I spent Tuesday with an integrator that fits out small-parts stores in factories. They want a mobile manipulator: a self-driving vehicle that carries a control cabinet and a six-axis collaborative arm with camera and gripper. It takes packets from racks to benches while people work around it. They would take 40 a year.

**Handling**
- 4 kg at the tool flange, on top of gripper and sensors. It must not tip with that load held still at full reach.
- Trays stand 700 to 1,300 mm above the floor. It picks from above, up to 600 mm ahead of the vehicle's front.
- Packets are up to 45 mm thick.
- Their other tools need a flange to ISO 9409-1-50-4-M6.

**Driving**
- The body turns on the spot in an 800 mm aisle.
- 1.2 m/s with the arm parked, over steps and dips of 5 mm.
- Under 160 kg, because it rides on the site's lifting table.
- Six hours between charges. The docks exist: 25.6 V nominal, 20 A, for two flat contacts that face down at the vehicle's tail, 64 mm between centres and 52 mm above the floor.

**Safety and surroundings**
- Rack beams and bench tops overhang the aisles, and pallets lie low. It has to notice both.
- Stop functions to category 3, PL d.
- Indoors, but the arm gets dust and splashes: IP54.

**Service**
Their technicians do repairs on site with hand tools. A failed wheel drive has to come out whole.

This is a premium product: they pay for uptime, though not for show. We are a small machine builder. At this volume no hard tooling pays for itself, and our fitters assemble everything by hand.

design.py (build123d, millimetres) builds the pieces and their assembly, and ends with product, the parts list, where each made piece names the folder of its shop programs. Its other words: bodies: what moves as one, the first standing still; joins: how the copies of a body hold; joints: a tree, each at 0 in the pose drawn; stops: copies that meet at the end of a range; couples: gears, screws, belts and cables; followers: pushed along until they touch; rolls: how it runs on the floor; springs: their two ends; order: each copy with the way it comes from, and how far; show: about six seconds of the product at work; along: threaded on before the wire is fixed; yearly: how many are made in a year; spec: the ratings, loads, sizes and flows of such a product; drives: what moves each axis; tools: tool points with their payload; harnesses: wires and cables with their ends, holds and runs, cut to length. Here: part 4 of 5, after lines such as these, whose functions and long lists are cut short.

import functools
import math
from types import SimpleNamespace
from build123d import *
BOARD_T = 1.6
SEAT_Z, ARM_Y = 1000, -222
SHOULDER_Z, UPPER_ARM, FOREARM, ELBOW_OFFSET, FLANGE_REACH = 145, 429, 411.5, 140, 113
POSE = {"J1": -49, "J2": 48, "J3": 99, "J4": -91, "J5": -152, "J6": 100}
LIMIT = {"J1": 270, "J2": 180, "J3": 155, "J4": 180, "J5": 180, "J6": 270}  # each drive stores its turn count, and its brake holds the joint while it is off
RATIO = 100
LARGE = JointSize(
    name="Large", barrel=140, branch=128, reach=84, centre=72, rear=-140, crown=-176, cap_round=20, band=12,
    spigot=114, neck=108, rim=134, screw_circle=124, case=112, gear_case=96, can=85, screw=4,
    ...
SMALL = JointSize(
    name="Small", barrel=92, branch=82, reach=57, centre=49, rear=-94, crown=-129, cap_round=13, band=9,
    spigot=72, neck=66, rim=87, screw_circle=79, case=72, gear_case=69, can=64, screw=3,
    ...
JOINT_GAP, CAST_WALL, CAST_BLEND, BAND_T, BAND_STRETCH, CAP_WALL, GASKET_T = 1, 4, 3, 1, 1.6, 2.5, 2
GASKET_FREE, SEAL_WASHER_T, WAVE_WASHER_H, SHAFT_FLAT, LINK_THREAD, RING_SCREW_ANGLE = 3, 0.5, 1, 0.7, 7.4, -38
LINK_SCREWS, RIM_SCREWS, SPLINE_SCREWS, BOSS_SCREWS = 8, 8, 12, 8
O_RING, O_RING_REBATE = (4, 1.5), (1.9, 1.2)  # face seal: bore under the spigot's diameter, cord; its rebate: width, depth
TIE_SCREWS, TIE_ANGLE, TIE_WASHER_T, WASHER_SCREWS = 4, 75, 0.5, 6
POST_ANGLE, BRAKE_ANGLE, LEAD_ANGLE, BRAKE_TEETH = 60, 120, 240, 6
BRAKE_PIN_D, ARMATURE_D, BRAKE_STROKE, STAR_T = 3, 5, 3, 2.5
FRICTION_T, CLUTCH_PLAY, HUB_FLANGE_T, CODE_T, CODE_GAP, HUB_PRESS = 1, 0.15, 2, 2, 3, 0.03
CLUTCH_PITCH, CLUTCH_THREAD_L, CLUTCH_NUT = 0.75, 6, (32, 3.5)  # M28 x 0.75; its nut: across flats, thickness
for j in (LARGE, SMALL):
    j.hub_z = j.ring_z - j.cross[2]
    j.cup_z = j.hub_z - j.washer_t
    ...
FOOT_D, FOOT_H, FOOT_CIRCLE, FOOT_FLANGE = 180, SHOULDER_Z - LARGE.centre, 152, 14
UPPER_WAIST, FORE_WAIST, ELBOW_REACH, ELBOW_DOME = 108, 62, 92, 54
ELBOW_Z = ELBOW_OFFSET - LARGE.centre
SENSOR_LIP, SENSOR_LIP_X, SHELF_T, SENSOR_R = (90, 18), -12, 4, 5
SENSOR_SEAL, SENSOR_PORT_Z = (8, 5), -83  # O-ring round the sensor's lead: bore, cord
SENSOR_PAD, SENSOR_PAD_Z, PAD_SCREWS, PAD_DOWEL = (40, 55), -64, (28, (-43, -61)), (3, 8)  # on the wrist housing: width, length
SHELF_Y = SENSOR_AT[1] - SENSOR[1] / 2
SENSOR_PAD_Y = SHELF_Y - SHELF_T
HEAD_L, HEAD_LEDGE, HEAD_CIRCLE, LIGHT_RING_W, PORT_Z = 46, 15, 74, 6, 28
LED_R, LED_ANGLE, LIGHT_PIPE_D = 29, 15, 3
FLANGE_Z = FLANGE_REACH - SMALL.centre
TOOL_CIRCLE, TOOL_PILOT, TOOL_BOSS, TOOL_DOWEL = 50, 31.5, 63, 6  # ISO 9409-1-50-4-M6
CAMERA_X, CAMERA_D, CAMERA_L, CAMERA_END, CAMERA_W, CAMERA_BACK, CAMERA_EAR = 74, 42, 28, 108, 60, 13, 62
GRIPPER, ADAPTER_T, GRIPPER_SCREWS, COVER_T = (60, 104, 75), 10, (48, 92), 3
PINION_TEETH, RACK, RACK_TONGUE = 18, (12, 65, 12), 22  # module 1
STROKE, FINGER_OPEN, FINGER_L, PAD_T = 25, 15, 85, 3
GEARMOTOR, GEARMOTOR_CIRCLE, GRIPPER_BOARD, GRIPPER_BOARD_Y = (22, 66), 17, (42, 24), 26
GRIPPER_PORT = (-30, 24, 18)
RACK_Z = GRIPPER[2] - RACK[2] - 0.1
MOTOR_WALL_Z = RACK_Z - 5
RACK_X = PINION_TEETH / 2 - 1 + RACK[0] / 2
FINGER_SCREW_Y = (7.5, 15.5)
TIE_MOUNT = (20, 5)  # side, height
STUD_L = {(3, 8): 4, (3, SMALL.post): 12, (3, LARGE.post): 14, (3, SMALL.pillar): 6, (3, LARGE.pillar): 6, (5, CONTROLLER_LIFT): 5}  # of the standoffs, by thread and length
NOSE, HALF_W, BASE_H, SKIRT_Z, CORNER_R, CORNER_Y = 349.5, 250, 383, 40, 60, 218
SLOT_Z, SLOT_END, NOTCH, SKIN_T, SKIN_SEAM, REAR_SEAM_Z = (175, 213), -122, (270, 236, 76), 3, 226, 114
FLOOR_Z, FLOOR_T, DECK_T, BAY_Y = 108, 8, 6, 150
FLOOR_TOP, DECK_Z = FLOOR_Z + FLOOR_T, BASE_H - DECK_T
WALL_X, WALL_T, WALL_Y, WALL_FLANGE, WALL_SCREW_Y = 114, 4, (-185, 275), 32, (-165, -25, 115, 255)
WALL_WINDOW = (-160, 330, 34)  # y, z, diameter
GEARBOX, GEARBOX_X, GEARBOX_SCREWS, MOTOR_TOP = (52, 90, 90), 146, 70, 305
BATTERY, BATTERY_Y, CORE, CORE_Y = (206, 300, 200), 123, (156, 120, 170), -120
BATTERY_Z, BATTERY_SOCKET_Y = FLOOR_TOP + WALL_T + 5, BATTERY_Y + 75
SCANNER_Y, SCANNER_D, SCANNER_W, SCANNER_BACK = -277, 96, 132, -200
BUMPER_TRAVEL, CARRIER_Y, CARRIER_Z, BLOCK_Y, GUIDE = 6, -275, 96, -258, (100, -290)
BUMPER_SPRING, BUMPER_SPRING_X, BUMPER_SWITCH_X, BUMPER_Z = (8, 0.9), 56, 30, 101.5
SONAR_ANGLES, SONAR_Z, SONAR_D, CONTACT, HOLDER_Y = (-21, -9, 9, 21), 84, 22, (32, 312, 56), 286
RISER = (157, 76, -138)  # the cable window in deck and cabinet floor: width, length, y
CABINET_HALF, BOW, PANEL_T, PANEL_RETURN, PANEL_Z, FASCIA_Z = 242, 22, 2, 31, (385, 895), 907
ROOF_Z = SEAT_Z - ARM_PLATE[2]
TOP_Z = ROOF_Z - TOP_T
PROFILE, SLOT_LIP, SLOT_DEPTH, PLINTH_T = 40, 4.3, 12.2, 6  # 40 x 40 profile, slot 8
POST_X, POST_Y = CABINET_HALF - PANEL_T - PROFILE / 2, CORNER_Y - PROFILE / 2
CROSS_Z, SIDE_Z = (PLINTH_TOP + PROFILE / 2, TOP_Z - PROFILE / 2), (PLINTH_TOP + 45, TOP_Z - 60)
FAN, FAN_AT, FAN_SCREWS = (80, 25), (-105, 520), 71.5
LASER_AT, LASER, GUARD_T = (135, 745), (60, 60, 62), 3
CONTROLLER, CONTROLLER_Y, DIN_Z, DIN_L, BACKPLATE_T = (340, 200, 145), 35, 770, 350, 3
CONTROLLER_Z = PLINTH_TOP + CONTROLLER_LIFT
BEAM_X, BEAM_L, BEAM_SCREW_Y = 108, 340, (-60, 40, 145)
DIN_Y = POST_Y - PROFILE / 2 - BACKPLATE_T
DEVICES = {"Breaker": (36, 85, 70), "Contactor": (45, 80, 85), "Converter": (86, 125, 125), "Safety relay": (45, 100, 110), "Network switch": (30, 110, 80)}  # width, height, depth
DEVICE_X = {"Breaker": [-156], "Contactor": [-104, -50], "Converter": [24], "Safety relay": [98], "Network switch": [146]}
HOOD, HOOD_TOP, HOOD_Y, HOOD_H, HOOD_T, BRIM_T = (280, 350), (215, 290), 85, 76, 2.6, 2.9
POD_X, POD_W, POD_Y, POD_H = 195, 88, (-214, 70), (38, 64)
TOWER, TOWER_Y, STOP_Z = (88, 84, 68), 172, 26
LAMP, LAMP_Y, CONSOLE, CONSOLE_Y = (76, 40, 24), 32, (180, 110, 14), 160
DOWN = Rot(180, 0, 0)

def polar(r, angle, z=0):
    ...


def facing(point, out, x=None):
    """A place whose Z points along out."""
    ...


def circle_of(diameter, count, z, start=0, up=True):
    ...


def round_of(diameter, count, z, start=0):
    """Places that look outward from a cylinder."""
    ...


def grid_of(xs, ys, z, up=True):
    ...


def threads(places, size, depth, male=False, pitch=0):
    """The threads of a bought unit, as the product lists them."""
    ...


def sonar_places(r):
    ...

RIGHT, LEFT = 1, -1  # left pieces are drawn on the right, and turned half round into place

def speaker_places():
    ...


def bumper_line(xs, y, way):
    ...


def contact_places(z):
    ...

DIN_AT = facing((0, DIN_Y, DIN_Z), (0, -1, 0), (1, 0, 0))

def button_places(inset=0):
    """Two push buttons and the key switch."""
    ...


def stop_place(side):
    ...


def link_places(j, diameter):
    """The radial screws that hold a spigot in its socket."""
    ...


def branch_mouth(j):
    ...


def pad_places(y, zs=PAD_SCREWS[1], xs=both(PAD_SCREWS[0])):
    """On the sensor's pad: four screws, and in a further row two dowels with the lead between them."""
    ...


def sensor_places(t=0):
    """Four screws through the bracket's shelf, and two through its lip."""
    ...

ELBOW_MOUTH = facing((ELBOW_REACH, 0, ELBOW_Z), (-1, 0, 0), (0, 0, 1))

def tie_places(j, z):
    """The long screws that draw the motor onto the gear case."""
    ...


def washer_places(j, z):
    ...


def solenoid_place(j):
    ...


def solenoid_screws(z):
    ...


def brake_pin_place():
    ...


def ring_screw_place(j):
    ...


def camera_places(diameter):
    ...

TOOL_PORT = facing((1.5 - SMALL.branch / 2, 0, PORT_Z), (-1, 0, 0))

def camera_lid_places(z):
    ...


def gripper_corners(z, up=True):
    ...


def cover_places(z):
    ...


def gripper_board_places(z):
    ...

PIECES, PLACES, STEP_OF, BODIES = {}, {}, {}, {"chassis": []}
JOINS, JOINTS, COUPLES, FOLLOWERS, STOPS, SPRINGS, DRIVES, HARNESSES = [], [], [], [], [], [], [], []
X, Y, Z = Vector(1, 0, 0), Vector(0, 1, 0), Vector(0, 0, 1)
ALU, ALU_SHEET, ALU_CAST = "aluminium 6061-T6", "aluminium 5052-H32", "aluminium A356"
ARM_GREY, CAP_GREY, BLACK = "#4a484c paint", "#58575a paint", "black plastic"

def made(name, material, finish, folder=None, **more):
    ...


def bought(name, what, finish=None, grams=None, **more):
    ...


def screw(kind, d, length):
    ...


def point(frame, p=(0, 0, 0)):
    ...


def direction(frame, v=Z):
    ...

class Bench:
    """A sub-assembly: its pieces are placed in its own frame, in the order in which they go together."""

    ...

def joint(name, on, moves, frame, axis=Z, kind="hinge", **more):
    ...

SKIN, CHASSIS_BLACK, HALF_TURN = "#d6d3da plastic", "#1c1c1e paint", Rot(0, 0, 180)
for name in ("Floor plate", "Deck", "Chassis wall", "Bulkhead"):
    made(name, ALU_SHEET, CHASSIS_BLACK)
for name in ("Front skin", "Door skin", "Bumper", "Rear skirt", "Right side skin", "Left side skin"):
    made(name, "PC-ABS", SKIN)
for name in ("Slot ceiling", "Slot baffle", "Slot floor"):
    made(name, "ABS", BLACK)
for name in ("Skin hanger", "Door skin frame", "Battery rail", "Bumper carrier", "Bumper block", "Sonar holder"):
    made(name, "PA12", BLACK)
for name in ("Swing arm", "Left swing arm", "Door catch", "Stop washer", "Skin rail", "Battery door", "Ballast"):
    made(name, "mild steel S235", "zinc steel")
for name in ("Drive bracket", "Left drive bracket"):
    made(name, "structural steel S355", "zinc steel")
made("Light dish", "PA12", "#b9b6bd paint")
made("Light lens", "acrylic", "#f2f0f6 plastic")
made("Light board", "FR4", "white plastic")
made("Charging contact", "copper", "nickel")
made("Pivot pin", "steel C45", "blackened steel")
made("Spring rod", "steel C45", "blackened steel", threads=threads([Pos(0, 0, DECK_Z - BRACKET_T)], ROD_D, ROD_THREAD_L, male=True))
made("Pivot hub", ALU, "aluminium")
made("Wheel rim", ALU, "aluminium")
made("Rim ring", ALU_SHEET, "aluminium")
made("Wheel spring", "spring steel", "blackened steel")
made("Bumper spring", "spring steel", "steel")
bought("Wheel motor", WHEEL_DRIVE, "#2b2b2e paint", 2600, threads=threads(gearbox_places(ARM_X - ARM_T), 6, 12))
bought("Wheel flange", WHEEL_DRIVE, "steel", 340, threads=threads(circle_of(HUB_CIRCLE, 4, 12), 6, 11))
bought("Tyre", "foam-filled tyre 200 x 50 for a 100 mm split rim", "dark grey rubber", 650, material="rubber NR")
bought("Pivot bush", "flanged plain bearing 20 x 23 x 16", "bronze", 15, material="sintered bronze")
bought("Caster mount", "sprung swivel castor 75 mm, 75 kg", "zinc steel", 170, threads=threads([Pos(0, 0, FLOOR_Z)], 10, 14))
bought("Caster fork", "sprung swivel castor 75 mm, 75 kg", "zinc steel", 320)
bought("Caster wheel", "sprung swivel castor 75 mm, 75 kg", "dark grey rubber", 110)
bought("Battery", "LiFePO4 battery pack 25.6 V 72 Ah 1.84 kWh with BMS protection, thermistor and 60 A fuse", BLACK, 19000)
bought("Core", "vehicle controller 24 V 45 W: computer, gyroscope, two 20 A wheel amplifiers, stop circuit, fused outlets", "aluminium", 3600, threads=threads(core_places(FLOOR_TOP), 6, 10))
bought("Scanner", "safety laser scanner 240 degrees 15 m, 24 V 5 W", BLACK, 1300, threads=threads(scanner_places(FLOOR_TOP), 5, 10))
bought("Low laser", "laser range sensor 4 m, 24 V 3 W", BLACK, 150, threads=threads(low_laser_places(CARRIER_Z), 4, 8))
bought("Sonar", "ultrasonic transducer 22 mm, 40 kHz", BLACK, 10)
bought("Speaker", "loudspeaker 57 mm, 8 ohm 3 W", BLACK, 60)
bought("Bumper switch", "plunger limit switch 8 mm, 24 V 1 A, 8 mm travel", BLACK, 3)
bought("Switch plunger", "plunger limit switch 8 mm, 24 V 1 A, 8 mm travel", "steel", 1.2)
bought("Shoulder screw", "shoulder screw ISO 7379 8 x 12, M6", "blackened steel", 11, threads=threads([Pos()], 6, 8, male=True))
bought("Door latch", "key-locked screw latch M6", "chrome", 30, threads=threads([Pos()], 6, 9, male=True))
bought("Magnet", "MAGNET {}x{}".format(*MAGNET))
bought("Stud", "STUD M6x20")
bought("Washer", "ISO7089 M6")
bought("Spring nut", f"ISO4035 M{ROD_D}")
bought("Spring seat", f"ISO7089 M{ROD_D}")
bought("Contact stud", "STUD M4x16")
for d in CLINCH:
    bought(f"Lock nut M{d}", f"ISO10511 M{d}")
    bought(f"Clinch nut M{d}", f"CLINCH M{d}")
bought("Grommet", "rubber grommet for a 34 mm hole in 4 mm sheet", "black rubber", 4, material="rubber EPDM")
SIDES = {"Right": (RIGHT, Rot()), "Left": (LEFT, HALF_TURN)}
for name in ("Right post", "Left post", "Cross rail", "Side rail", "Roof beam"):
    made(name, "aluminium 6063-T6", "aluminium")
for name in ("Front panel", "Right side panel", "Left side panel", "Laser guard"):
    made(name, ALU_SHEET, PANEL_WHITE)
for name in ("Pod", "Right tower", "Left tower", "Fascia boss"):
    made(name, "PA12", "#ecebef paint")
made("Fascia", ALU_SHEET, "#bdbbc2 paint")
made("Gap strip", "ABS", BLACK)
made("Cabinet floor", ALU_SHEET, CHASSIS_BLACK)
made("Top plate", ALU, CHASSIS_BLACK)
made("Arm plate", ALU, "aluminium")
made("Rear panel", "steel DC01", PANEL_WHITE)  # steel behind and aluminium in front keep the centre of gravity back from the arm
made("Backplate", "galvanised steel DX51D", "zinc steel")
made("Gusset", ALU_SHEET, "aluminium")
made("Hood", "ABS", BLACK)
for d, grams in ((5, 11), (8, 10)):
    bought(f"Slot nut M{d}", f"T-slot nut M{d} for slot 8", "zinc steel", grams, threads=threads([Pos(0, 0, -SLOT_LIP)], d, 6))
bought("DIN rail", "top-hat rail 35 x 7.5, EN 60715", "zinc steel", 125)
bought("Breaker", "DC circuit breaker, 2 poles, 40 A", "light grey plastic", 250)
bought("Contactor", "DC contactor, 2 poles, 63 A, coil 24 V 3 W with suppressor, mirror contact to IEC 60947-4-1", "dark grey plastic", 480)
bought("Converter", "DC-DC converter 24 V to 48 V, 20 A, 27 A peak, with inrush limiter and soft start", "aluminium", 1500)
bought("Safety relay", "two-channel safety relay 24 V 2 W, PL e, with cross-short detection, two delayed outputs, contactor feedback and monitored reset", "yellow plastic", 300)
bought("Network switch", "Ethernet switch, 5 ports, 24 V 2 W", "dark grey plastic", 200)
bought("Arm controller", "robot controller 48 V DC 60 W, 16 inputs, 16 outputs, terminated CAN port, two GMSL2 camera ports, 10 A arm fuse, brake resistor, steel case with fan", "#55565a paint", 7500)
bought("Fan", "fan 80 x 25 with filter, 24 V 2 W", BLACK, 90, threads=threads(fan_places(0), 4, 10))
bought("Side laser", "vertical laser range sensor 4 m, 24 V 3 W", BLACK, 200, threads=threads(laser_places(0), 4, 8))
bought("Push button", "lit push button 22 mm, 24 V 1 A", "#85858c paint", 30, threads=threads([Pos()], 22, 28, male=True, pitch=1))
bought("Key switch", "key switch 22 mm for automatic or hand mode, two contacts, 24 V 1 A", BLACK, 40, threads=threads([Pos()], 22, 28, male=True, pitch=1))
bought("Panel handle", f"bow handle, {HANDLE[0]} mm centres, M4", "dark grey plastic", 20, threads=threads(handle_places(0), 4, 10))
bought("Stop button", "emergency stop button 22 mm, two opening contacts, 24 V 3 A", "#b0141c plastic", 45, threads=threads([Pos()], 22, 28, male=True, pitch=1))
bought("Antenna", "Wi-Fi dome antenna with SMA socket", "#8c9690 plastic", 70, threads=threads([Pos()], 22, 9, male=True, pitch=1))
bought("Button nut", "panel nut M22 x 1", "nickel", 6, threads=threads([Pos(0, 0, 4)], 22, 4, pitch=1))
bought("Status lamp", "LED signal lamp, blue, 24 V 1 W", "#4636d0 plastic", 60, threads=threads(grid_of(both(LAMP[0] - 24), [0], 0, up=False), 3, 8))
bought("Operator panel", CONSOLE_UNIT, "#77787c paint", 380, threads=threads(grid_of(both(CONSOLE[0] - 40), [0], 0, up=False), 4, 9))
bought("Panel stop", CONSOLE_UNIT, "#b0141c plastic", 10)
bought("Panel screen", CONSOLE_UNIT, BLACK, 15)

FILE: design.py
# ---------------------------------------------------------------- arm
for j, gear, motor, cross, ball, thin, (free, newtons), grams in (
        (LARGE, "25-100, high torque type, 140 Nm average, 204 Nm peak, 369 Nm momentary", "69 mm, 48 V, 1.8 Nm, 5 Nm peak", "RB6013", "6805", "6703", (4.2, 480), (230, 110, 130, 330, 115, 150, 2)),
        (SMALL, "17-100, 39 Nm average, 54 Nm peak", "50 mm, 48 V, 0.5 Nm, 1.4 Nm peak", "RA5008", "6803", "6701", (3, 70), (70, 45, 55, 105, 35, 40, 1.5))):
    made(f"{j.name} housing", ALU_CAST, ARM_GREY)
    made(f"{j.name} cap", "PA12", CAP_GREY)
    made(f"{j.name} gasket", "foam", "black rubber")
    made(f"{j.name} band", "rubber EPDM", "#38373a rubber")
    made(f"{j.name} case", ALU, "aluminium")
    made(f"{j.name} motor case", ALU, "aluminium")
    made(f"{j.name} clamp ring", "steel C45", "blackened steel")
    made(f"{j.name} output flange", "aluminium 7075-T6", "aluminium")
    made(f"{j.name} bearing washer", "wear steel 450 HB", "steel")
    made(f"{j.name} cable tube", *((ALU, "aluminium") if j is LARGE else ("stainless steel 304", "stainless steel")))
    made(f"{j.name} motor shaft", "steel C45", "steel")
    made(f"{j.name} rear plate", ALU, "aluminium")
    made(f"{j.name} brake disc", "wear steel 450 HB", "steel")
    made(f"{j.name} brake hub", "steel C45", "steel")
    made(f"{j.name} friction washer", "phosphor bronze", "bronze")
    made(f"{j.name} drive board", "FR4", "green plastic")
    reducer = f"strain wave reducer set {gear}"
    bought(f"{j.name} circular spline", reducer, "steel", grams[0])
    bought(f"{j.name} flexspline", reducer, "steel", grams[1], threads=threads(circle_of(j.boss_circle, BOSS_SCREWS, j.cup_z), j.boss_screw, j.boss_t))
    bought(f"{j.name} wave generator", reducer, "steel", grams[2])
    bought(f"{j.name} stator", f"frameless brushless motor {motor}", "copper", grams[3])
    bought(f"{j.name} rotor", f"frameless brushless motor {motor}", "blackened steel", grams[4])
    for race in ("inner", "outer"):
        bought(f"{j.name} cross {race}", f"crossed roller bearing {cross}", "steel", grams[5])
        bought(f"{j.name} bearing {race}", f"BEARING {ball}")  # ordered with contact seals, 2RS
        bought(f"{j.name} tube bearing {race}", "sealed thin ball bearing {}-2RS, {} x {} x {}".format(thin, *j.tube_ball), "steel", grams[6])
    bought(f"{j.name} clutch spring", f"nested wave spring for a {j.clutch[0]} mm shaft, {free} mm free, {newtons} N at {j.spring_h} mm", "blackened steel", 4.5 if j is LARGE else 1.5, material="spring steel")
    bought(f"{j.name} tie screw", f"socket head cap screw M{j.screw} x {j.tie_screw_l} with captive washer", "blackened steel", 6.5 if j is LARGE else 2.7, threads=threads([Pos()], j.screw, j.tie_screw_l - TIE_WASHER_T, male=True))
    bought(f"{j.name} tube bush", f"nylon cable bush with a rounded lip for a {j.tube[0]} mm hole", "white plastic", 0.3, material="PA6")
    bought(f"{j.name} lip seal", "rotary shaft seal {} x {} x {}".format(*j.seal), "black rubber", 8, material="rubber NBR")
    bought(f"{j.name} O ring", f"ORING {j.spigot - O_RING[0]}x{O_RING[1]}")
    bought(f"{j.name} code disc", f"reflective encoder disc, bore {j.code[0]}, {j.code_lines} lines", "chrome", 6)
    bought(f"{j.name} magnet ring", f"absolute encoder ring, bore {j.tube[1]}, 19 bit", "blackened steel", 12, threads=threads(ring_screw_place(j), 3, 6))
    bought(f"{j.name} bearing retainer", f"spiral retaining ring for a {j.ball[1]} mm bore", "blackened steel", 1.4 if j is LARGE else 1, material="spring steel")
    bought(f"{j.name} wave washer", f"bearing preload wave washer for a {j.ball[1]} mm seat, 2.5 mm free", "blackened steel", 1, material="spring steel")
PIECES["Large brake hub"]["threads"] = threads([Pos(0, 0, LARGE.code_z + CODE_T) * DOWN], LARGE.clutch[0], CLUTCH_THREAD_L, male=True, pitch=CLUTCH_PITCH)
made("Clutch nut", "steel C45", "steel", threads=threads([Pos(0, 0, LARGE.spring_z)], LARGE.clutch[0], CLUTCH_NUT[1], pitch=CLUTCH_PITCH))
bought("Light clutch spring", f"nested wave spring for a {LARGE.clutch[0]} mm shaft, 4.2 mm free, 85 N at {LARGE.spring_h} mm", "blackened steel", 2, material="spring steel")
bought("Small retaining ring", f"spiral retaining ring for a {SMALL.clutch[0]} mm shaft", "blackened steel", 1.5, material="spring steel")
for (d, length), stud in STUD_L.items():
    bought(f"Standoff M{d}x{length}", f"hexagon spacer M{d} x {length}, male-female", "brass", round(0.02 * d * d * length), material="brass C360",
           threads=threads([Pos()], d, stud, male=True) + threads([Pos(0, 0, length)], d, min(8, length - 1)))
bought("Brake solenoid", "pin brake solenoid 48 V 3 W, spring applied", "zinc steel", 14)
bought("Brake pin", "pin brake solenoid 48 V 3 W, spring applied", "steel", 0.6)
bought("Optical head", "reflective encoder chip 3.3 V, surface mount", BLACK, 0.1)
bought("Magnetic head", "absolute magnetic encoder chip 3.3 V, surface mount", BLACK, 0.1)
bought("Cable bush", "nylon cable bush for an 8 mm hole", "white plastic", 0.2, material="PA6")
bought("Sealing washer", "NYLON M3")
bought("Dowel", "ISO2338 6x16")
made("Foot", ALU, "#66666a paint")
made("Foot band", "rubber EPDM", "light grey rubber", "Large band")
for name in ("Upper arm", "Elbow", "Forearm", "Wrist housing"):
    made(name, ALU_CAST, ARM_GREY)
made("Sensor bracket", ALU_SHEET, CHASSIS_BLACK)
bought("Bracket dowel", "ISO2338 {}x{}".format(*PAD_DOWEL))
bought("Wrist sensor", "3D vision sensor 24 V 6 W, GMSL2 with power over its coax lead", "white paint", 380, threads=threads(sensor_places(), 4, 8))
bought("Sensor seal", "ORING {}x{}".format(*SENSOR_SEAL))
MODULES = {}


def joint_module(name, j, stator_body, output_body):
    """One joint, built aside. Gear and motor are finished apart, so that no press works through a bearing or a mesh; then come board and housing."""
    frame, n, rotor_body = AXES[name], j.name, f"{name} rotor"
    b = Bench(name, frame, stator_body)

    def ball_bearing(bench, z, way):
        return bench.step([bench.place(f"{n} bearing inner", Pos(0, 0, z), rotor_body), bench.place(f"{n} bearing outer", Pos(0, 0, z))], way)

    b.put(f"{n} case")
    b.put(f"{n} circular spline", way=Z)
    b.screws("Cap", j.screw, j.spline_screw_l, circle_of(j.spline_circle, SPLINE_SCREWS, j.wall_z + j.spline_w))
    output = Bench(f"{name} output", OUTPUTS[name], output_body)
    flange = output.put(f"{n} output flange")
    sealed = b.aside("seal ring")
    sealed.put(f"{n} lip seal", way=Z, join=(sealed.put(f"{n} clamp ring"), "press"))
    output.fit(sealed, -Z)
    inner, _ = output.step([output.place(f"{n} cross inner"), output.place(f"{n} cross outer", body=stator_body)], -Z)
    JOINS.append([inner, flange, "press"])
    output.put(f"{n} bearing washer", way=-Z)
    output.screws("Sunk", 3, j.washer_screw_l, washer_places(j, j.cup_z))
    cup = output.put(f"{n} flexspline", way=-Z)
    output.screws("Cap", j.boss_screw, j.boss_screw_l, circle_of(j.boss_circle, BOSS_SCREWS, j.well_z))
    b.fit(output, Z)  # slid in by hand, with the teeth in view from behind
    b.screws("Cap", 3, j.screw + 2, circle_of(j.screw_circle, 2, -JOINT_GAP - j.screw, 180 / RIM_SCREWS))

    motor = b.aside("motor")
    can = motor.put(f"{n} motor case")
    front, fixed = ball_bearing(motor, j.ball_z, -Z)
    JOINS.append([fixed, can, "press"])
    motor.put(f"{n} bearing retainer", in_place="opened")
    stator = motor.put(f"{n} stator", way=-Z, join=(can, "glue"))
    spindle = b.aside("rotor shaft", rotor_body)
    shaft = spindle.put(f"{n} motor shaft", join=(front, "press"))  # a sleeve backs the inner ring from the front
    rotor = spindle.put(f"{n} rotor", way=-Z, join=(shaft, "glue"))
    motor.fit(spindle, -Z)
    rear, floating = ball_bearing(motor, j.rear_z, -Z)  # from here on the shaft's front end stands on the anvil
    JOINS.append([rear, shaft, "press"])
    shield = b.aside("end shield")
    plate = shield.put(f"{n} rear plate")
    shield.put("Cable bush", Pos(polar(j.lead_r, LEAD_ANGLE, j.plate_z)) * DOWN, -Z, join=(plate, "glue"))
    shield.put(f"{n} wave washer", Pos(0, 0, j.rear_z - WAVE_WASHER_H), Z)
    motor.fit(shield, -Z)
    JOINS.append([floating, plate, "press"])  # an H7 push fit, in which the wave washer shifts the ring against its balls
    motor.put_all(f"Standoff M3x{j.post}", circle_of(j.post_circle, 3, j.plate_z, POST_ANGLE, up=False))
    clutch, way = b.aside("clutch", rotor_body), -Z if j is LARGE else Z
    first, second = sorted((j.flange_z, j.star_z + STAR_T), reverse=j is LARGE)
    hub = clutch.put(f"{n} brake hub", join=(shaft, "press"))
    clutch.put(f"{n} friction washer", Pos(0, 0, first), way)
    star = clutch.put(f"{n} brake disc", way=way, body=f"{name} star")
    washer = clutch.put(f"{n} friction washer", Pos(0, 0, second), way)
    clutch.put("Light clutch spring" if name == "J1" else f"{n} clutch spring", way=way)
    if j is LARGE:
        clutch.put("Clutch nut", way=way)
    else:
        clutch.put("Small retaining ring", in_place="opened")
    motor.fit(clutch, -Z)
    steady = Pos(0, 0, j.code_z)  # this bearing's seals and the front motor bearing's shut the gear's grease off from brake and encoders
    on_tube, in_hub = motor.step([motor.place(f"{n} tube bearing inner", steady, output_body), motor.place(f"{n} tube bearing outer", steady, rotor_body)], -Z)
    motor.put(f"{n} code disc", way=-Z, body=rotor_body, join=(hub, "glue"))
    generator = motor.put(f"{n} wave generator", way=Z, body=rotor_body, join=(shaft, "glue"))
    b.fit(motor, -Z)  # the wave generator goes in last, turned by hand at the star; an even drag shows that both lobes mesh
    b.put_all(f"{n} tie screw", tie_places(j, j.plate_z), j.tie_screw_l + 25)

    tube = b.put(f"{n} cable tube", way=Z, body=output_body, join=(flange, "glue"))
    JOINS.extend([[on_tube, tube, "glue"], [in_hub, hub, "press"]])
    b.put(f"{n} tube bush", Pos(0, 0, j.well_z + 1.5), Z, body=output_body, join=(tube, "glue"))
    pin_at = solenoid_place(j) * brake_pin_place()
    solenoid, _ = b.step([b.place("Brake solenoid", solenoid_place(j)), b.place("Brake pin", pin_at, f"{name} brake")], -Z)
    b.screws("Cap", 2.5, 6, [solenoid_place(j) * p for p in solenoid_screws(1.5)])
    card = b.aside("board")
    board = card.put(f"{n} drive board", Pos(0, 0, j.board_z) * DOWN)
    card.put("Optical head", Rot(0, 0, 270) * Pos(j.code_r, 0, j.board_z), Z, join=(board, "solder"))
    card.put("Magnetic head", Rot(0, 0, 90) * Pos(j.tube[1] / 2 + 5, 0, j.board_z - BOARD_T) * DOWN, -Z, join=(board, "solder"))
    b.fit(card, -Z)
    pillars = b.put_all(f"Standoff M3x{j.pillar}", circle_of(j.post_circle, 3, j.board_z - BOARD_T, POST_ANGLE, up=False))
    magnet = b.put(f"{n} magnet ring", way=-Z, body=output_body)
    b.screws("Set", 3, 6, ring_screw_place(j), output_body)
    b.put(f"{n} tube bush", Pos(0, 0, j.tube_z) * DOWN, -Z, body=output_body, join=(tube, "glue"))
    b.put("Wrist housing" if name == "J6" else f"{n} housing", way=-Z)
    b.screws("Cap", j.screw, j.rim_screw_l, circle_of(j.screw_circle, RIM_SCREWS, -JOINT_GAP - j.screw))
    b.put(f"{n} O ring", Pos(0, 0, j.band - O_RING_REBATE[1] / 2), Z, body=output_body)

    outward = output_body > stator_body
    on, moves = (stator_body, output_body) if outward else (output_body, stator_body)
    joint(name, on, moves, frame, Z if outward else -Z, range=sorted(SENSE[name] * (end - POSE[name]) for end in (-LIMIT[name], LIMIT[name])))
    joint(rotor_body, stator_body, rotor_body, frame * Pos(0, 0, j.stator_z))
    joint(f"{name} brake", stator_body, f"{name} brake", frame * pin_at, Z, "slide", range=[0, BRAKE_STROKE])  # worked by its solenoid and that unit's spring
    joint(f"{name} clutch", rotor_body, f"{name} star", frame * Pos(0, 0, j.star_z + STAR_T / 2), holds_by=[washer, star])
    COUPLES.append({"follows": rotor_body, "drive": name, "ratio": -RATIO, "between": [generator, cup], "unit": True})
    rated, peak, speed = (135, 157, 180) if j is LARGE else (39, 54, 225)
    DRIVES.append({"joint": name, "by": [stator, rotor], "rated": rated, "peak": peak, "speed": speed, "brake": True})
    MODULES[name] = SimpleNamespace(j=j, frame=frame, body=stator_body, pillars=pillars, board=board, stator=stator, solenoid=solenoid, wired_after=magnet)
    return b


def close_socket(bench, j, mouth, body, band=None):
    """Eight radial screws, and the band that is stretched over them."""
    screws = bench.screws("Sunk", j.screw, j.link_screw_l, [mouth * p for p in link_places(j, j.branch - 2 * BAND_T - 0.5)], body)
    bench.put(band or f"{j.name} band", mouth, body=body, in_place="opened")
    return screws[-1]


def close_cap(bench, name):
    m = MODULES[name]
    bench.put(f"{m.j.name} gasket", m.frame, direction(m.frame, -Z), 60, m.body)
    bench.put(f"{m.j.name} cap", m.frame, direction(m.frame, -Z), 60, m.body)
    seats = [m.frame * p for p in circle_of(m.j.post_circle, 3, m.j.board_z - BOARD_T - m.j.pillar - CAP_WALL, POST_ANGLE, up=False)]
    bench.put_all("Sealing washer", seats, 15, m.body)
    bench.screws("Button", 3, 8, [p * Pos(0, 0, SEAL_WASHER_T) for p in seats], m.body)


# The links' frames: Z runs along the link, Y along the parallel axes J2 to J4.
SENSE = {"J1": 1, "J2": 1, "J3": -1, "J4": 1, "J5": 1, "J6": 1}
FOOT_AT = Pos(0, ARM_Y, SEAT_Z)
LINK_1 = FOOT_AT * Pos(0, 0, SHOULDER_Z) * Rot(0, 0, POSE["J1"] - 90)
LINK_2 = LINK_1 * Pos(0, LARGE.reach + LARGE.centre, 0) * Rot(0, POSE["J2"], 0)
LINK_3 = LINK_2 * Pos(0, -ELBOW_OFFSET, UPPER_ARM) * Rot(0, POSE["J3"], 0)
LINK_4 = LINK_3 * Pos(0, SMALL.reach + SMALL.centre, FOREARM) * Rot(0, POSE["J4"], 0)
LINK_5 = LINK_4 * Pos(0, 0, SMALL.reach + SMALL.centre) * Rot(0, 0, POSE["J5"])
AXES = {"J1": LINK_1 * facing(-Z * LARGE.centre, -Z, Y),
        "J2": LINK_2 * facing(-Y * LARGE.centre, -Y, Z),
        "J3": LINK_2 * facing((0, -LARGE.centre, UPPER_ARM), -Y, -Z),
        "J4": LINK_3 * facing((0, SMALL.centre, FOREARM), Y, -Z),
        "J5": LINK_4 * facing(Z * SMALL.centre, Z, -Y),
        "J6": LINK_5 * facing(Y * SMALL.centre, Y, -Z)}
ELBOW_AT = LINK_3 * facing(Y * ELBOW_Z, -Y, Z)
HEAD_AT = AXES["J6"] * Rot(0, 0, POSE["J6"])
OUTPUTS = {"J1": FOOT_AT * Pos(0, 0, FOOT_H) * DOWN, "J2": AXES["J1"] * branch_mouth(LARGE), "J3": ELBOW_AT,
           "J4": AXES["J5"] * branch_mouth(SMALL), "J5": AXES["J6"] * branch_mouth(SMALL), "J6": HEAD_AT}
GRIPPER_AT = HEAD_AT * Pos(0, 0, FLANGE_Z + ADAPTER_T)


def build_arm(b):
    b.put_all("Dowel", [FOOT_AT * p for p in circle_of(FOOT_CIRCLE, 2, -8)], join=("Arm plate-1", "press"))
    b.put("Foot", FOOT_AT, Z)
    b.screws("Cap", 10, 30, [FOOT_AT * p for p in circle_of(FOOT_CIRCLE, 4, FOOT_FLANGE, 45)])
    b.fit(joint_module("J1", LARGE, "link 1", "chassis"), Z)
    close_socket(b, LARGE, OUTPUTS["J1"], "chassis", "Foot band")
    b.fit(joint_module("J2", LARGE, "link 2", "link 1"), direction(LINK_2, Y))
    close_socket(b, LARGE, OUTPUTS["J2"], "link 1")
    b.put("Upper arm", LINK_2 * Pos(0, 0, LARGE.reach), direction(LINK_2), body="link 2")
    close_socket(b, LARGE, AXES["J2"] * branch_mouth(LARGE), "link 2")
    b.fit(joint_module("J3", LARGE, "link 2", "link 3"), direction(LINK_2))
    close_socket(b, LARGE, AXES["J3"] * branch_mouth(LARGE), "link 2")
    b.put("Elbow", ELBOW_AT, direction(ELBOW_AT), body="link 3")
    close_socket(b, LARGE, ELBOW_AT, "link 3")
    b.put("Forearm", LINK_3 * Pos(0, 0, ELBOW_REACH), direction(LINK_3), body="link 3")
    close_socket(b, SMALL, ELBOW_AT * ELBOW_MOUTH, "link 3")
    b.fit(joint_module("J4", SMALL, "link 3", "link 4"), direction(LINK_3))
    close_socket(b, SMALL, AXES["J4"] * branch_mouth(SMALL), "link 3")
    for name, before, body, after in (("J5", "J4", "link 4", "link 5"), ("J6", "J5", "link 5", "link 6")):
        b.fit(joint_module(name, SMALL, body, after), direction(AXES[before]))
        close_socket(b, SMALL, OUTPUTS[before], body)
    build_hand(b)
    wrist = AXES["J6"]
    b.put_all("Bracket dowel", [wrist * p for p in pad_places(SHELF_Y - PAD_DOWEL[1] - 0.4, [SENSOR_PORT_Z])], body="link 5", join=("Wrist housing-1", "press"))
    b.put_all("Cable bush", [wrist * p for p in pad_places(SENSOR_PAD_Y, [SENSOR_PORT_Z], [0])], body="link 5", join=("Wrist housing-1", "glue"))
    eye = Bench("wrist sensor", wrist, "link 5")
    eye.put("Sensor bracket")
    eye.put("Wrist sensor", way=Y)
    eye.screws("Button", 4, 10, sensor_places(SHELF_T))
    eye.put("Sensor seal", facing((0, SHELF_Y - SHELF_T / 2, SENSOR_PORT_Z), Y), -Y)
    b.fit(eye, direction(wrist, Y), 60)
    b.screws("Button", 4, 10, [wrist * p for p in pad_places(SHELF_Y)], "link 5")
    for name in MODULES:
        close_cap(b, name)


# ---------------------------------------------------------------- hand
made("Tool head", ALU, ARM_GREY)
made("Light ring", "acrylic", "#d8e6f4 plastic")
made("Tool flange", ALU, "aluminium")
made("Tool board", "FR4", "green plastic")
made("Camera housing", "PA12", "#2e2d30 paint")
made("Camera lid", "PA12", "#2e2d30 paint")
bought("Camera", "5 megapixel camera module with ring lamp, 24 V 4 W, GMSL2 with power over coax", BLACK, 60)
bought("Light pipe", "right-angle light pipe 3 mm", "clear", 0.3, material="PC")
bought("Guide button", "sealed push button 10 mm, 24 V 0.1 A", "steel", 3)
bought("Tool socket", "M8 panel receptacle, 4 pins, 4 A", "steel", 6, threads=threads([Pos()], 8, 6, male=True, pitch=1))
made("Gripper adapter", ALU, "aluminium")
made("Gripper body", ALU, "black anodised aluminium")
made("Gripper cover", "stainless steel 304", "stainless steel")
made("Gripper board", "FR4", "green plastic")
made("Rack", "steel C45", "blackened steel")
made("Pinion", "steel C45", "blackened steel")
made("Finger", ALU, "aluminium")
made("Finger pad", "rubber NBR", "black rubber")
GRIPPER_DRIVE = "DC servo motor 22 mm, 24 V 15 W, with 128:1 gearhead, encoder and spring-applied holding brake, 1.2 Nm"
bought("Gripper motor", GRIPPER_DRIVE, "steel", 110, threads=threads(circle_of(GEARMOTOR_CIRCLE, 2, 0, 90), 2, 5))
bought("Gripper shaft", GRIPPER_DRIVE, "steel", 5)
HAND = SimpleNamespace()

def build_hand(b):
    head = Bench("tool head", HEAD_AT, "link 6")
    shell = head.put("Tool head")
    head.put("Tool board", Pos(0, 0, HEAD_LEDGE), Z)
    first, *others = circle_of(SMALL.post_circle, 3, HEAD_LEDGE + BOARD_T, POST_ANGLE)
    head.screws("Button", 3, 6, others)
    HAND.pillar, = head.put_all(f"Standoff M3x{SMALL.pillar}", [first])
    head.put_all("Tool socket", [TOOL_PORT])
    head.put_all("Cable bush", round_of(SMALL.branch - 1, 1, PORT_Z), join=(shell, "glue"))
    for angle in range(LED_ANGLE, 360, 120):
        head.put("Light pipe", Rot(0, 0, angle), join=(shell, "glue"), path=[direction(HEAD_AT, v) for v in (polar(-4.5, angle), Z * 60)])
    head.put("Light ring", way=Z, join=(shell, "glue"))
    camera = head.aside("camera")
    housing = camera.put("Camera housing")
    camera.put("Camera", Pos(CAMERA_X, 0, FLANGE_Z - 2 - CAMERA_L), -Z, join=(housing, "glue"))
    camera.put("Guide button", facing((CAMERA_END, 0, CAMERA_BACK + 10), X), X, join=(housing, "glue"))
    head.fit(camera, X)
    head.screws("Button", 4, 10, camera_places(SMALL.branch + 6))
    b.fit(head, direction(HEAD_AT))
    close_socket(b, SMALL, HEAD_AT, "link 6")
    b.put("Camera lid", HEAD_AT, body="link 6", path=[direction(HEAD_AT, v) for v in (-Z, X * 80)])
    b.screws("Tapping", 2.9, 9.5, [HEAD_AT * p for p in camera_lid_places(CAMERA_BACK - CAP_WALL)], "link 6")
    b.put("Tool flange", HEAD_AT, direction(HEAD_AT), body="link 6")
    b.screws("Cap", 3, 10, [HEAD_AT * p for p in circle_of(HEAD_CIRCLE, 6, HEAD_L + 4.5, 30)], "link 6")
    b.put_all("Dowel", [HEAD_AT * p for p in circle_of(TOOL_CIRCLE, 1, FLANGE_Z - 7, 90)], body="link 6", join=("Tool flange-1", "press"))
    b.put("Gripper adapter", HEAD_AT * Pos(0, 0, FLANGE_Z), direction(HEAD_AT), body="link 6")
    b.screws("Cap", 6, 12, [GRIPPER_AT * p for p in circle_of(TOOL_CIRCLE, 4, -6.5, 45)], "link 6")

    g = Bench("gripper", GRIPPER_AT, "link 6")
    g.put("Gripper body")
    motor, shaft = g.step([g.place("Gripper motor", Pos(0, 0, MOTOR_WALL_Z)), g.place("Gripper shaft", Pos(0, 0, MOTOR_WALL_Z), "pinion")], -Z)
    g.screws("Cap", 2, 6, circle_of(GEARMOTOR_CIRCLE, 2, RACK_Z - 2.5, 90))
    g.put_all("Standoff M3x8", gripper_board_places(MOTOR_WALL_Z), 80)
    g.put("Gripper board", Pos(0, GRIPPER_BOARD_Y, MOTOR_WALL_Z - 8) * DOWN, -Z)
    g.screws("Button", 3, 6, gripper_board_places(MOTOR_WALL_Z - 8 - BOARD_T))
    g.put_all("Tool socket", [facing(GRIPPER_PORT, -X)])
    pinion = g.put("Pinion", Pos(0, 0, RACK_Z + 1), Z, body="pinion", join=(shaft, "glue"))
    jaws = {body: Rot(0, 0, turn) * Pos(0, FINGER_OPEN, RACK_Z + 0.05) for body, turn in (("finger A", 0), ("finger B", 180))}
    racks = [g.put("Rack", at, Z, body=body) for body, at in jaws.items()]
    cover = g.put("Gripper cover", Pos(0, 0, GRIPPER[2]), Z)
    g.screws("Sunk", 3, 10, cover_places(GRIPPER[2] + COVER_T))
    pads = []
    for body, at in jaws.items():
        at = at * Pos(0, 0, RACK[2] + COVER_T + 0.6)
        finger = g.put("Finger", at, Z, body=body)
        g.screws("Cap", 4, 16, [at * p for p in grid_of([RACK_X + 1.5], FINGER_SCREW_Y, 8)], body)
        pads.append(g.put("Finger pad", at * facing((0, PAD_T, FINGER_L - 23), -Y, X), Z, body=body, join=(finger, "glue")))
    b.fit(g, direction(HEAD_AT))
    for at in gripper_corners(-ADAPTER_T, up=False):
        b.put(screw("Cap", 4, 16), GRIPPER_AT * at, body="link 6", path=[direction(HEAD_AT, v) for v in (-Z * 17, X * at.position.X / 2, Z * 220)])

    per_degree = math.pi * PINION_TEETH / 360
    stroke = [-FINGER_OPEN, STROKE - FINGER_OPEN]
    joint("grip", "link 6", "pinion", GRIPPER_AT * Pos(0, 0, RACK_Z), range=[s / per_degree for s in stroke])
    for (body, at), rack in zip(jaws.items(), racks):
        joint(body, "link 6", body, GRIPPER_AT * at * Pos(RACK_X, 0, RACK[2] / 2), Y, "slide", range=stroke)
        COUPLES.append({"follows": body, "drive": "grip", "ratio": per_degree, "between": [rack, pinion]})
        STOPS.extend([{"joint": body, "at": stroke[0], "between": pads}, {"joint": body, "at": stroke[1], "between": [rack, cover]}])
    DRIVES.append({"joint": "grip", "by": [motor, shaft], "rated": 1.2, "peak": 2.4, "speed": 320, "brake": True})  # without power the brake keeps the rubber pads squeezed


# Rails
#   BAT   25.6 V, 45 A   battery (BMS, fuse) -> core; the charging contacts feed the core with 20 A
#   +24V  25.6 V, 5 A    fused outlets of the core -> lasers, operator panel, safety relay, network switch, logic of the arm controller
#   +5V   5 V, 3 A       core -> light discs
#   PAY   25.6 V, 25 A   core -> breaker -> contactor A -> contactor B -> converter, which limits its own inrush
#   +48V  48 V, 10 A     converter (27 A peak) -> arm controller (10 A fuse) -> bus through the six drive boards, on two AWG20 wires and two contacts each way
#   FUSED48  48 V        1.25 A fuse on each drive board -> its brake; on the last one also -> tool board
#   +24V  24 V, 1.5 A    tool board -> light ring, gripper board
# Loads
#   wheel motors with brakes and encoders: the core's two amplifiers, by "Right wheel" and "Left wheel"
#   joint motors and brakes: each joint's drive board, by "J1 motor", "J1 brake" and so on; both encoders are read on the board itself
#   camera and wrist sensor: a port each of the arm controller, by a coax each, which also feeds them; like the bus, the coaxes part at a plug pair under every cap
#   gripper motor, brake and encoder: gripper board, by "Gripper motor"; fans, lamps, start button and key switch: the arm controller's outputs and inputs
#   stop buttons: both channels in series into the safety relay, the operator panel's by way of the core's stop output;
#   the relay opens the core's stop circuit (wheels) and halts the arm on its motors; its two delayed outputs then drop a contactor each, so that the brake pins fall into standing discs;
#   either contactor alone cuts the arm's power; the relay reads both mirror contacts, by "Contactor A" and "Contactor B", and takes the "Reset button" only when both have opened (category 3; PL to be assessed);
#   if the supply fails in motion, the discs' slip clutches stop the arm
# Buses
#   CANH, CANL      arm controller -> six drive boards -> tool board, with 120 ohm in the controller and on the tool board; it does not leave the arm
#   TOOL_H, TOOL_L  the tool board's second CAN port -> tool socket -> gripper board; each end has 120 ohm, a surge clamp and a transceiver that bears 60 V
FREE_LENGTHS = {  # from plug to hold to plug
    "Battery power": [245, 62, 140], "Battery data": [230, 65, 165], "Right wheel": [345], "Right light disc": [190, 200], "Left wheel": [345], "Left light disc": [190, 200],
    "Scanner": [70], "Low laser": [285], "Bumper switches": [90, 60, 170], "Sonars": [200, 145, 95, 120, 42, 115, 115, 115, 235],
    "Charging": [80, 120, 37, 115, 115, 115, 240], "Speaker 1": [90], "Speaker 2": [90], "Cabinet supply": [175, 83, 340], "Breaker link": [130], "Contactor link": [130],
    "Converter link": [140], "Arm power": [120], "Safety link": [195, 85, 275], "Controller link": [130], "Contactor A": [145, 135], "Contactor B": [90, 105],
    "Switch supply": [90], "Core network": [190, 83, 325], "Arm network": [375], "Operator panel": [170, 85, 455, 175], "Stop buttons": [65, 210, 390],
    "Right side laser": [215, 85, 350], "Right antenna": [220, 85, 345, 105, 105, 135], "Right fan": [150], "Right lamp": [350, 145], "Left side laser": [215, 85, 350],
    "Left antenna": [220, 85, 345, 105, 105, 135], "Left fan": [150], "Left lamp": [350, 145], "Reset button": [330, 125], "Fascia": [400, 250, 135], "J1 motor": [76],
    "J1 brake": [44], "J2 motor": [76], "J2 brake": [44], "J3 motor": [76], "J3 brake": [44], "J4 motor": [65], "J4 brake": [37], "J5 motor": [65], "J5 brake": [37],
    "J6 motor": [65], "J6 brake": [37], "Arm supply": [435, 340, 75], "Vision supply": [75, 75, 370, 335, 50, 50], "Bus J1 to J2": [60, 335, 75],
    "Vision J1 to J2": [50, 50, 322, 50, 50], "Bus J2 to J3": [60, 513, 60], "Vision J2 to J3": [50, 50, 502, 50, 50], "Bus J3 to J4": [75, 715, 43],
    "Vision J3 to J4": [50, 50, 705, 40, 39], "Bus J4 to J5": [55, 236, 43], "Vision J4 to J5": [40, 41, 252, 40, 39], "Bus J5 to J6": [55, 236, 43],
    "Vision J5 to J6": [40, 41, 266, 40, 39], "Bus J6 to tool": [42, 220, 42], "Camera lead": [40, 250, 25], "Sensor lead": [50, 41], "Guide button": [120],
    "Tool socket": [65], "Gripper cable": [110], "Gripper socket": [55], "Gripper motor": [34]}
BUS, TOOL_BUS, TOOL_PINS = "+48V +48V CANH GND GND CANL", "FUSED48 GND CANH CANL", "+24V TOOL_H GND TOOL_L"
bought("Tie mount", "adhesive cable tie mount 20 x 20", BLACK, 1, material="PA6")
COLOURS = "white brown green yellow grey pink blue violet orange".split()


def end(on, by, at, out, row=None, frame=Pos(), **more):
    return {"on": on, "by": by, "at": point(frame, at), "out": direction(frame, out), **({"row": direction(frame, row)} if row is not None else {}), **more}


def header(board, ref, **more):
    return {"board": board, "ref": ref, **more}


def tie(host, at, out, along, bundle=5):
    """Sticks a tie mount on a piece, and ties the bundle to it."""
    bench, step = STEP_OF[host]
    mount = bench.place("Tie mount", bench.frame.inverse() * facing(at, out, along))
    bench.steps.insert(bench.steps.index(step) + 1, {"put": [mount], "from": list(out), "travel": 60})
    JOINS.append([mount, host, "glue"])
    return {"tie": mount, "at": list(Vector(at) + out * (TIE_MOUNT[1] + 0.3 + bundle / 2)), "along": list(along)}


def fork(at, along, frame=Pos()):
    return {"at": point(frame, at), "along": direction(frame, along)}


def supply(plus, size, amps, minus="GND"):
    return [(plus, f"{size} red silicone", amps), (minus, f"{size} black silicone", amps)]


def signals(nets, size="AWG26", amps=0.1):
    return [(net, f"{size} {colour} silicone", amps) for net, colour in zip(nets.split(), COLOURS)]


def straight(cores, a="a", b="b", first=1):
    return [[net, f"{a}.{k + first}", f"{b}.{k + 1}", size, amps] for k, (net, size, amps) in enumerate(cores)]


def harness(name, after, ends, ways, wires=(), cables=(), cover=None):
    """Each way lists the names of ends, holds and guide points in turn."""
    holds, runs, lengths = [], [], iter(FREE_LENGTHS.get(name, ()))
    for way in ways:
        via = []
        for item in way:
            if isinstance(item, dict):
                holds += [item] * (item not in holds)
                item = f"h{holds.index(item) + 1}"
            via += [item, None] if isinstance(item, str) else [list(item)]
        runs.append({"via": [next(lengths, 0) if v is None else v for v in via[:-1]], **({"cover": cover} if cover else {})})
    HARNESSES.append({"name": name, "after": after, "ends": ends, "holds": {f"h{k}": h for k, h in enumerate(holds, 1)}, "runs": runs, "wires": list(wires), "cables": list(cables)})


def lead(name, after, a, way, b, cores, cover=None):
    harness(name, after, {"a": a, "b": b}, [["a", *way, "b"]], straight(cores), cover=cover)


def cable(name, after, a, way, b, kind, d, **more):
    harness(name, after, {"a": a, "b": b}, [["a", *way, "b"]], cables=[{"kind": kind, "d": d, "from": "a", "to": "b", **more}])


def core_top(by, x, y, row=X):
    return end("Core-1", by, (x, y, FLOOR_TOP + CORE[2]), Z, row, keyed="label")


def core_front(by, x, z):
    return end("Core-1", by, (x, CORE_Y - CORE[1] / 2, z), -Y, X, keyed="label")


def wire_base():
    after, high = "Battery-1", BATTERY_Z + BATTERY[2] + 9
    for name, plug, wall, s, bundle, cores, cover in (("power", "SB50", 2, LEFT, 13, supply("BAT", "16 mm2", 45), None), ("data", "Micro-Fit 2x2", 1, RIGHT, 3, signals("BMS_H BMS_L WAKE GND"), "twisted")):
        beside = [tie(f"Chassis wall-{wall}", (s * (WALL_X - WALL_T), y, high + 12), -X * s, -Y, bundle) for y in (70, 10)]  # behind the ties each lead is free, so its plug comes off toward the door
        lead(f"Battery {name}", after, end(after, plug, (s * 45, BATTERY_SOCKET_Y, high), Y, X), [(s * 72, BATTERY_SOCKET_Y + 30 + 2 * bundle, high + 5), (s * 98, BATTERY_SOCKET_Y, high + 10), *beside, (s * 94, -42, high + 16), (s * 66, -76, high + 12)],
             core_top(plug, s * 45, -80), cores, cover)
    y, z, _ = WALL_WINDOW
    for k, (name, (s, _)) in enumerate(SIDES.items(), 1):
        phases = signals("U V W", "AWG16", 8.5) + supply("BRAKE", "AWG22", 0.4, "BRAKE_RETURN") + signals("+5V GND HALL_1 HALL_2 HALL_3 ENC_A ENC_B")
        lead(f"{name} wheel", after, end(f"Wheel motor-{k}", "lead", (s * (GEARBOX_X + 25), 0, MOTOR_TOP - 15), X * s, Y),
             [(s * 205, -30, 295), (s * 200, -110, 320), (s * 150, y, z + 4), (s * 100, y, z + 4)], core_top("Mini-Fit 2x6", s * 42, y), phases)
        lead(f"{name} light disc", after, core_top("Micro-Fit 1x3", s * 70, y, Y), [(s * 100, y, z - 8), (s * 140, y, z - 8), tie("Deck-1", (s * 195, -110, DECK_Z), -Z, Y, 4), (s * 222, -50, 330), (s * 212, -5, 262)],
             header(f"Light board-{k}", "J1"), signals("+5V DATA GND", "AWG22", 1.5))
    lead("Scanner", after, end("Scanner-1", "Micro-Fit 2x4", (0, SCANNER_BACK - 20, SLOT_Z[1] - 1), Z, X), [(0, -216, 255)], core_front("Micro-Fit 2x4", 0, 265),
         supply("+24V", "AWG24", 0.3) + signals("OSSD_1 OSSD_2 TX_P TX_N RX_P RX_N"))
    rise = lambda x, top: [(x, SCANNER_BACK + 9, FLOOR_TOP), (x, SCANNER_BACK + 9, 205), (x, SCANNER_BACK - 8, top - 12)]
    lead("Low laser", after, end("Low laser-1", "lead", (0, CARRIER_Y - 12, 78), Y, X), [(0, -250, 74), (-12, -205, 80), *rise(-20, 245)], core_front("Micro-Fit 2x2", -20, 245),
         supply("+24V", "AWG24", 0.2) + signals("TX RX"))
    join = fork((20, SCANNER_BACK + 9, FLOOR_Z), Z)
    ends = {f"s{k}": end(f"Bumper switch-{k}", "lead", (0, 0, -22), -Z, frame=at) for k, at in enumerate(bumper_line(BUMPER_SWITCH_X, BLOCK_Y, -1), 1)}
    harness("Bumper switches", after, {"a": core_front("JST XH 4", 20, 245), **ends}, [["s1", (-15, -215, 96), (12, -196, 90), join], ["s2", (25, -205, 92), join], [join, *rise(20, 245)[1:], "a"]],
            [w for k in (1, 2) for w in straight(signals(f"BUMP_{k} BUMP_{k}_RETURN"), b=f"s{k}", first=2 * k - 1)])
    under = lambda x, bundle: [tie("Floor plate-1", (x, y, FLOOR_Z), -Z, -Y, bundle) for y in (200, 90, -20, -130)]
    join = fork((-40, 240, 98), -Y)
    sonars = [HALF_TURN * p for p in sonar_places(NOSE - 16.5)]
    ends = {f"s{k}": end(f"Sonar-{k}", "lead", (0, 0, 0), -Z, frame=at) for k, at in enumerate(sonars, 1)}
    harness("Sonars", after, {"a": core_front("Micro-Fit 2x4", -40, 250), **ends},
            [*[[name, point(at, (0, 0, -35)), join] for name, at in zip(ends, sonars)], [join, *under(-40, 4), (-40, -175, 96), *rise(-40, 250), "a"]],
            [w for k in range(1, 5) for w in straight(signals(f"SONAR_{k} SONAR_{k}_RETURN"), b=f"s{k}", first=2 * k - 1)], cover="ties")
    join = fork((40, 235, 96), -Y)
    ends = {f"c{k}": end(f"Charging contact-{k}", "ring M4", (0, 0, 0), Y, Z, HALF_TURN * at) for k, at in enumerate(contact_places(CONTACT[2]), 1)}
    harness("Charging", after, {"a": core_front("Mega-Fit 2x1", 42, 262), **ends}, [["c1", (32, 270, 72), join], ["c2", (-20, 275, 68), (25, 262, 90), join], [join, *under(40, 7), (40, -170, 94), *rise(42, 250), "a"]],
            [[net, f"a.{k}", f"c{k}.1", size, amps] for k, (net, size, amps) in enumerate(supply("CHARGE", "AWG12", 20), 1)])
    for k, at in enumerate(speaker_places(), 1):
        x = math.copysign(66, at.position.X)
        lead(f"Speaker {k}", after, core_front("JST XH 2", x, 272), [(x, -200, 262), (x + x / 4, -205, 285)], end(f"Speaker-{k}", "JST XH 2", (0, 0, -20), -Z, frame=at), supply("SOUND", "AWG24", 0.6, "SOUND_RETURN"))


def wire_cabinet():
    after, controller, front, top = "Network switch-1", "Arm controller-1", CONTROLLER_Y - CONTROLLER[1] / 2, CONTROLLER_Z + CONTROLLER[2]
    socket_on_top = lambda by, x, y: end(controller, by, (x, y, top), Z, X)
    riser = lambda x, bundle: [(x, RISER[2] + 20, DECK_Z), *[tie(controller, (2 * x, front, z), -Y, Z, bundle) for z in (top - 110, top - 30)]]
    on_backplate = lambda x, z, bundle: tie("Backplate-1", (x, DIN_Y, z), -Y, Z, bundle)

    def terminal(name, by, up, across=0, out=45, copy=1, **more):
        return end(f"{name}-{copy}", by, (DEVICE_X[name][copy - 1] + across, up * DEVICES[name][1] / 2, out), Y * up, X, DIN_AT, **more)

    def from_core(by, x):
        return core_top(by, x, RISER[2] + 20, Y)

    clamps = lambda name, up, across=0, copy=1: terminal(name, "ferrule", up, across, 50, copy, pitch=16)
    lead("Cabinet supply", after, from_core("SB50", -34), [*riser(-34, 13), (-90, -30, 640), (-145, 95, 655)], clamps("Breaker", -1), supply("PAY", "10 mm2", 25))
    lead("Breaker link", after, clamps("Breaker", 1), [(-130, 125, 865)], clamps("Contactor", 1), supply("PAY", "10 mm2", 25))
    lead("Contactor link", after, clamps("Contactor", -1), [(-77, 125, 675)], clamps("Contactor", -1, copy=2), supply("PAY", "10 mm2", 25))
    lead("Converter link", after, clamps("Contactor", 1, copy=2), [(-22, 125, 880)], clamps("Converter", 1, -16), supply("PAY", "10 mm2", 25))
    lead("Arm power", after, terminal("Converter", "ferrule", -1, -19, 95, pitch=10), [], socket_on_top("Mega-Fit 2x1", 5, 60), supply("+48V", "AWG12", 10))
    lead("Safety link", after, from_core("Mini-Fit 2x5", 12), [*riser(12, 7), (40, -30, 630), (88, 65, 665)], terminal("Safety relay", "pluggable 3.81 10", -1, 0, 85),
         supply("+24V", "AWG20", 4) + signals("STOP_A STOP_A_RETURN STOP_B STOP_B_RETURN BASE_A BASE_A_RETURN BASE_B BASE_B_RETURN", "AWG22"), "braid")
    lead("Controller link", after, terminal("Safety relay", "pluggable 5.08 6", -1, 0, 40), [], socket_on_top("pluggable 5.08 6", *DEVICE_X["Safety relay"], 110),
         supply("+24V", "AWG20", 3) + signals("HALT_A HALT_A_RETURN HALT_B HALT_B_RETURN", "AWG22"))
    for k, (channel, out, x, z) in enumerate((("A", 14, -20, 895), ("B", 32, 24, 865)), 1):  # a lead of its own for each channel
        lead(f"Contactor {channel}", after, terminal("Safety relay", "pluggable 3.81 4", 1, -10, out, keyed="coding pins"), [tie("Backplate-1", (x, DIN_Y, z), -Y, -X, 5)], terminal("Contactor", "ferrule", 1, 0, 18, k, pitch=8),
             supply(f"COIL_{channel}", "AWG20", 0.2) + signals(f"MIRROR_{channel} MIRROR_{channel}_RETURN", "AWG20"))
    lead("Switch supply", after, terminal("Safety relay", "pluggable 5.08 2", 1, 12, 48), [(128, 128, 860)], terminal("Network switch", "pluggable 5.08 2", 1), supply("+24V", "AWG20", 0.1))
    cable("Core network", after, from_core("RJ45", 34), [*riser(34, 5.5), (85, -25, 630), (140, 95, 640)], terminal("Network switch", "RJ45", -1, 0, 30), "Cat6 patch cable", 5.5)
    cable("Arm network", after, terminal("Network switch", "RJ45", 1, 0, 66), [(147, 75, 890), (149, 35, 780)], socket_on_top("RJ45", 150, 30), "Cat6 patch cable", 5.5)
    lead("Operator panel", "Arm plate-1", from_core("D-sub 15", -10), [*riser(-10, 5), (-20, -40, 720), (-72, 45, 880), tie("Roof beam-2", (PROFILE / 2 - BEAM_X, 60, CROSS_Z[1]), X, Z, 5), (-45, 95, 995)],
         end("Operator panel-1", "Micro-Fit 2x5", (0, CONSOLE_Y - 35, ROOF_Z + HOOD_H), -Z, X), supply("+24V", "AWG24", 0.2) + signals("TX RX ON OFF PANEL_A PANEL_A_RETURN PANEL_B PANEL_B_RETURN"), "braid")

    join = fork((88, 107, 890), Z)
    ends = {name: end(f"Stop button-{k}", "lead", (0, 0, -28), -Z, frame=Pos(s * POD_X, 0, ROOF_Z) * stop_place(s)) for k, (name, (s, _)) in enumerate(SIDES.items(), 1)}
    loop = lambda c, k: [[f"{c}_OUT", f"a.{k}", f"Right.{k}"], [f"{c}_LINK", f"Right.{k + 1}", f"Left.{k}"], [f"{c}_IN", f"Left.{k + 1}", f"a.{k + 1}"]]
    harness("Stop buttons", "Arm plate-1", {"a": terminal("Safety relay", "pluggable 3.81 4", 1, -10, 68, keyed="coding pins"), **ends},
            [["a", join], *[[join, (s * 135, 125, 912), (s * 175, 160, 955), (s * 180, 168, 998), name] for name, (s, _) in SIDES.items()]],
            [[*w, f"AWG22 {colour} silicone", 0.1] for c, k, colour in (("A", 1, "yellow"), ("B", 3, "orange")) for w in loop(c, k)], cover="braid")
    for k, (name, (s, _)) in enumerate(SIDES.items(), 1):
        lead(f"{name} side laser", after, from_core("Micro-Fit 2x2", s * 56), [*riser(s * 56, 3), (s * 160, -30, 640), (s * 195, 110, 720)],
             end(f"Side laser-{k}", "Micro-Fit 2x2", (s * (CABINET_HALF + GUARD_T), *LASER_AT), -X * s, Y), supply("+24V", "AWG24", 0.2) + signals("TX RX"), "braid")
        cable(f"{name} antenna", "Arm plate-1", from_core("SMA", s * 70), [*riser(s * 70, 3), (s * 175, -10, 620), (s * 180, 140, 640), *[on_backplate(s * 179, z, 3) for z in (700, 800, 900)], (s * 192, 160, 985)],
              end(f"Antenna-{k}", "SMA", (s * POD_X, TOWER_Y - 4, ROOF_Z + TOWER[2] - 9), -Z), "coax RG174", 2.8)
        lead(f"{name} fan", after, socket_on_top("JST XH 2", s * 158, -48), [(s * 175, -75, 615), (s * 210, -105, 600)],
             end(f"Fan-{k}", "JST XH 2", (s * (CABINET_HALF - 18), FAN_AT[0], FAN_AT[1] + FAN[0] / 2), Z, Y), supply("FAN", "AWG24", 0.1))
        lead(f"{name} lamp", "Arm plate-1", socket_on_top("Micro-Fit 2x1", s * 115, 5), [(s * 170, 22, 800), tie(f"Side rail-{2 * k}", (s * (POST_X - PROFILE / 2), LAMP_Y, SIDE_Z[1]), -X * s, Z, 3), (s * (POD_X - 15), LAMP_Y, TOP_Z)],
             end(f"Status lamp-{k}", "lead", (s * POD_X, LAMP_Y, ROOF_Z + POD_H[1]), -Z, X), supply("LAMP", "AWG24", 0.1), "twisted")
    start, reset, key = (end(copy, "JST XH 4", (0, 0, -28), -Z, frame=at, keyed="label") for copy, at in zip(("Push button-1", "Push button-2", "Key switch-1"), button_places()))
    lead("Reset button", after, terminal("Safety relay", "pluggable 3.81 4", 1, 0, 90, keyed="coding pins"),
         [(98, 40, 885), tie("Cross rail-2", (98, -POST_Y, CROSS_Z[1] - PROFILE / 2), -Z, -Y, 4), (0.8 * reset["at"][0], -240, 922)], reset, signals("RESET RESET_RETURN READY READY_RETURN", "AWG24"), "braid")
    switches, ends = ("PUSH GLOW", "AUTO HAND"), {"s1": start, "s2": key}
    hold = tie("Cross rail-2", (60, -POST_Y, CROSS_Z[1] - PROFILE / 2), -Z, -Y, 5)
    harness("Fascia", after, {"a": socket_on_top("Micro-Fit 2x4", 60, -52), **ends}, [["a", (60, -90, 720), hold], *[[hold, (0.8 * e["at"][0], -240, 922), name] for name, e in ends.items()]],
            [w for k, nets in enumerate(switches) for w in straight(signals(" ".join(f"{net} {net}_RETURN" for net in nets.split())), b=f"s{k + 1}", first=4 * k + 1)], cover="braid")
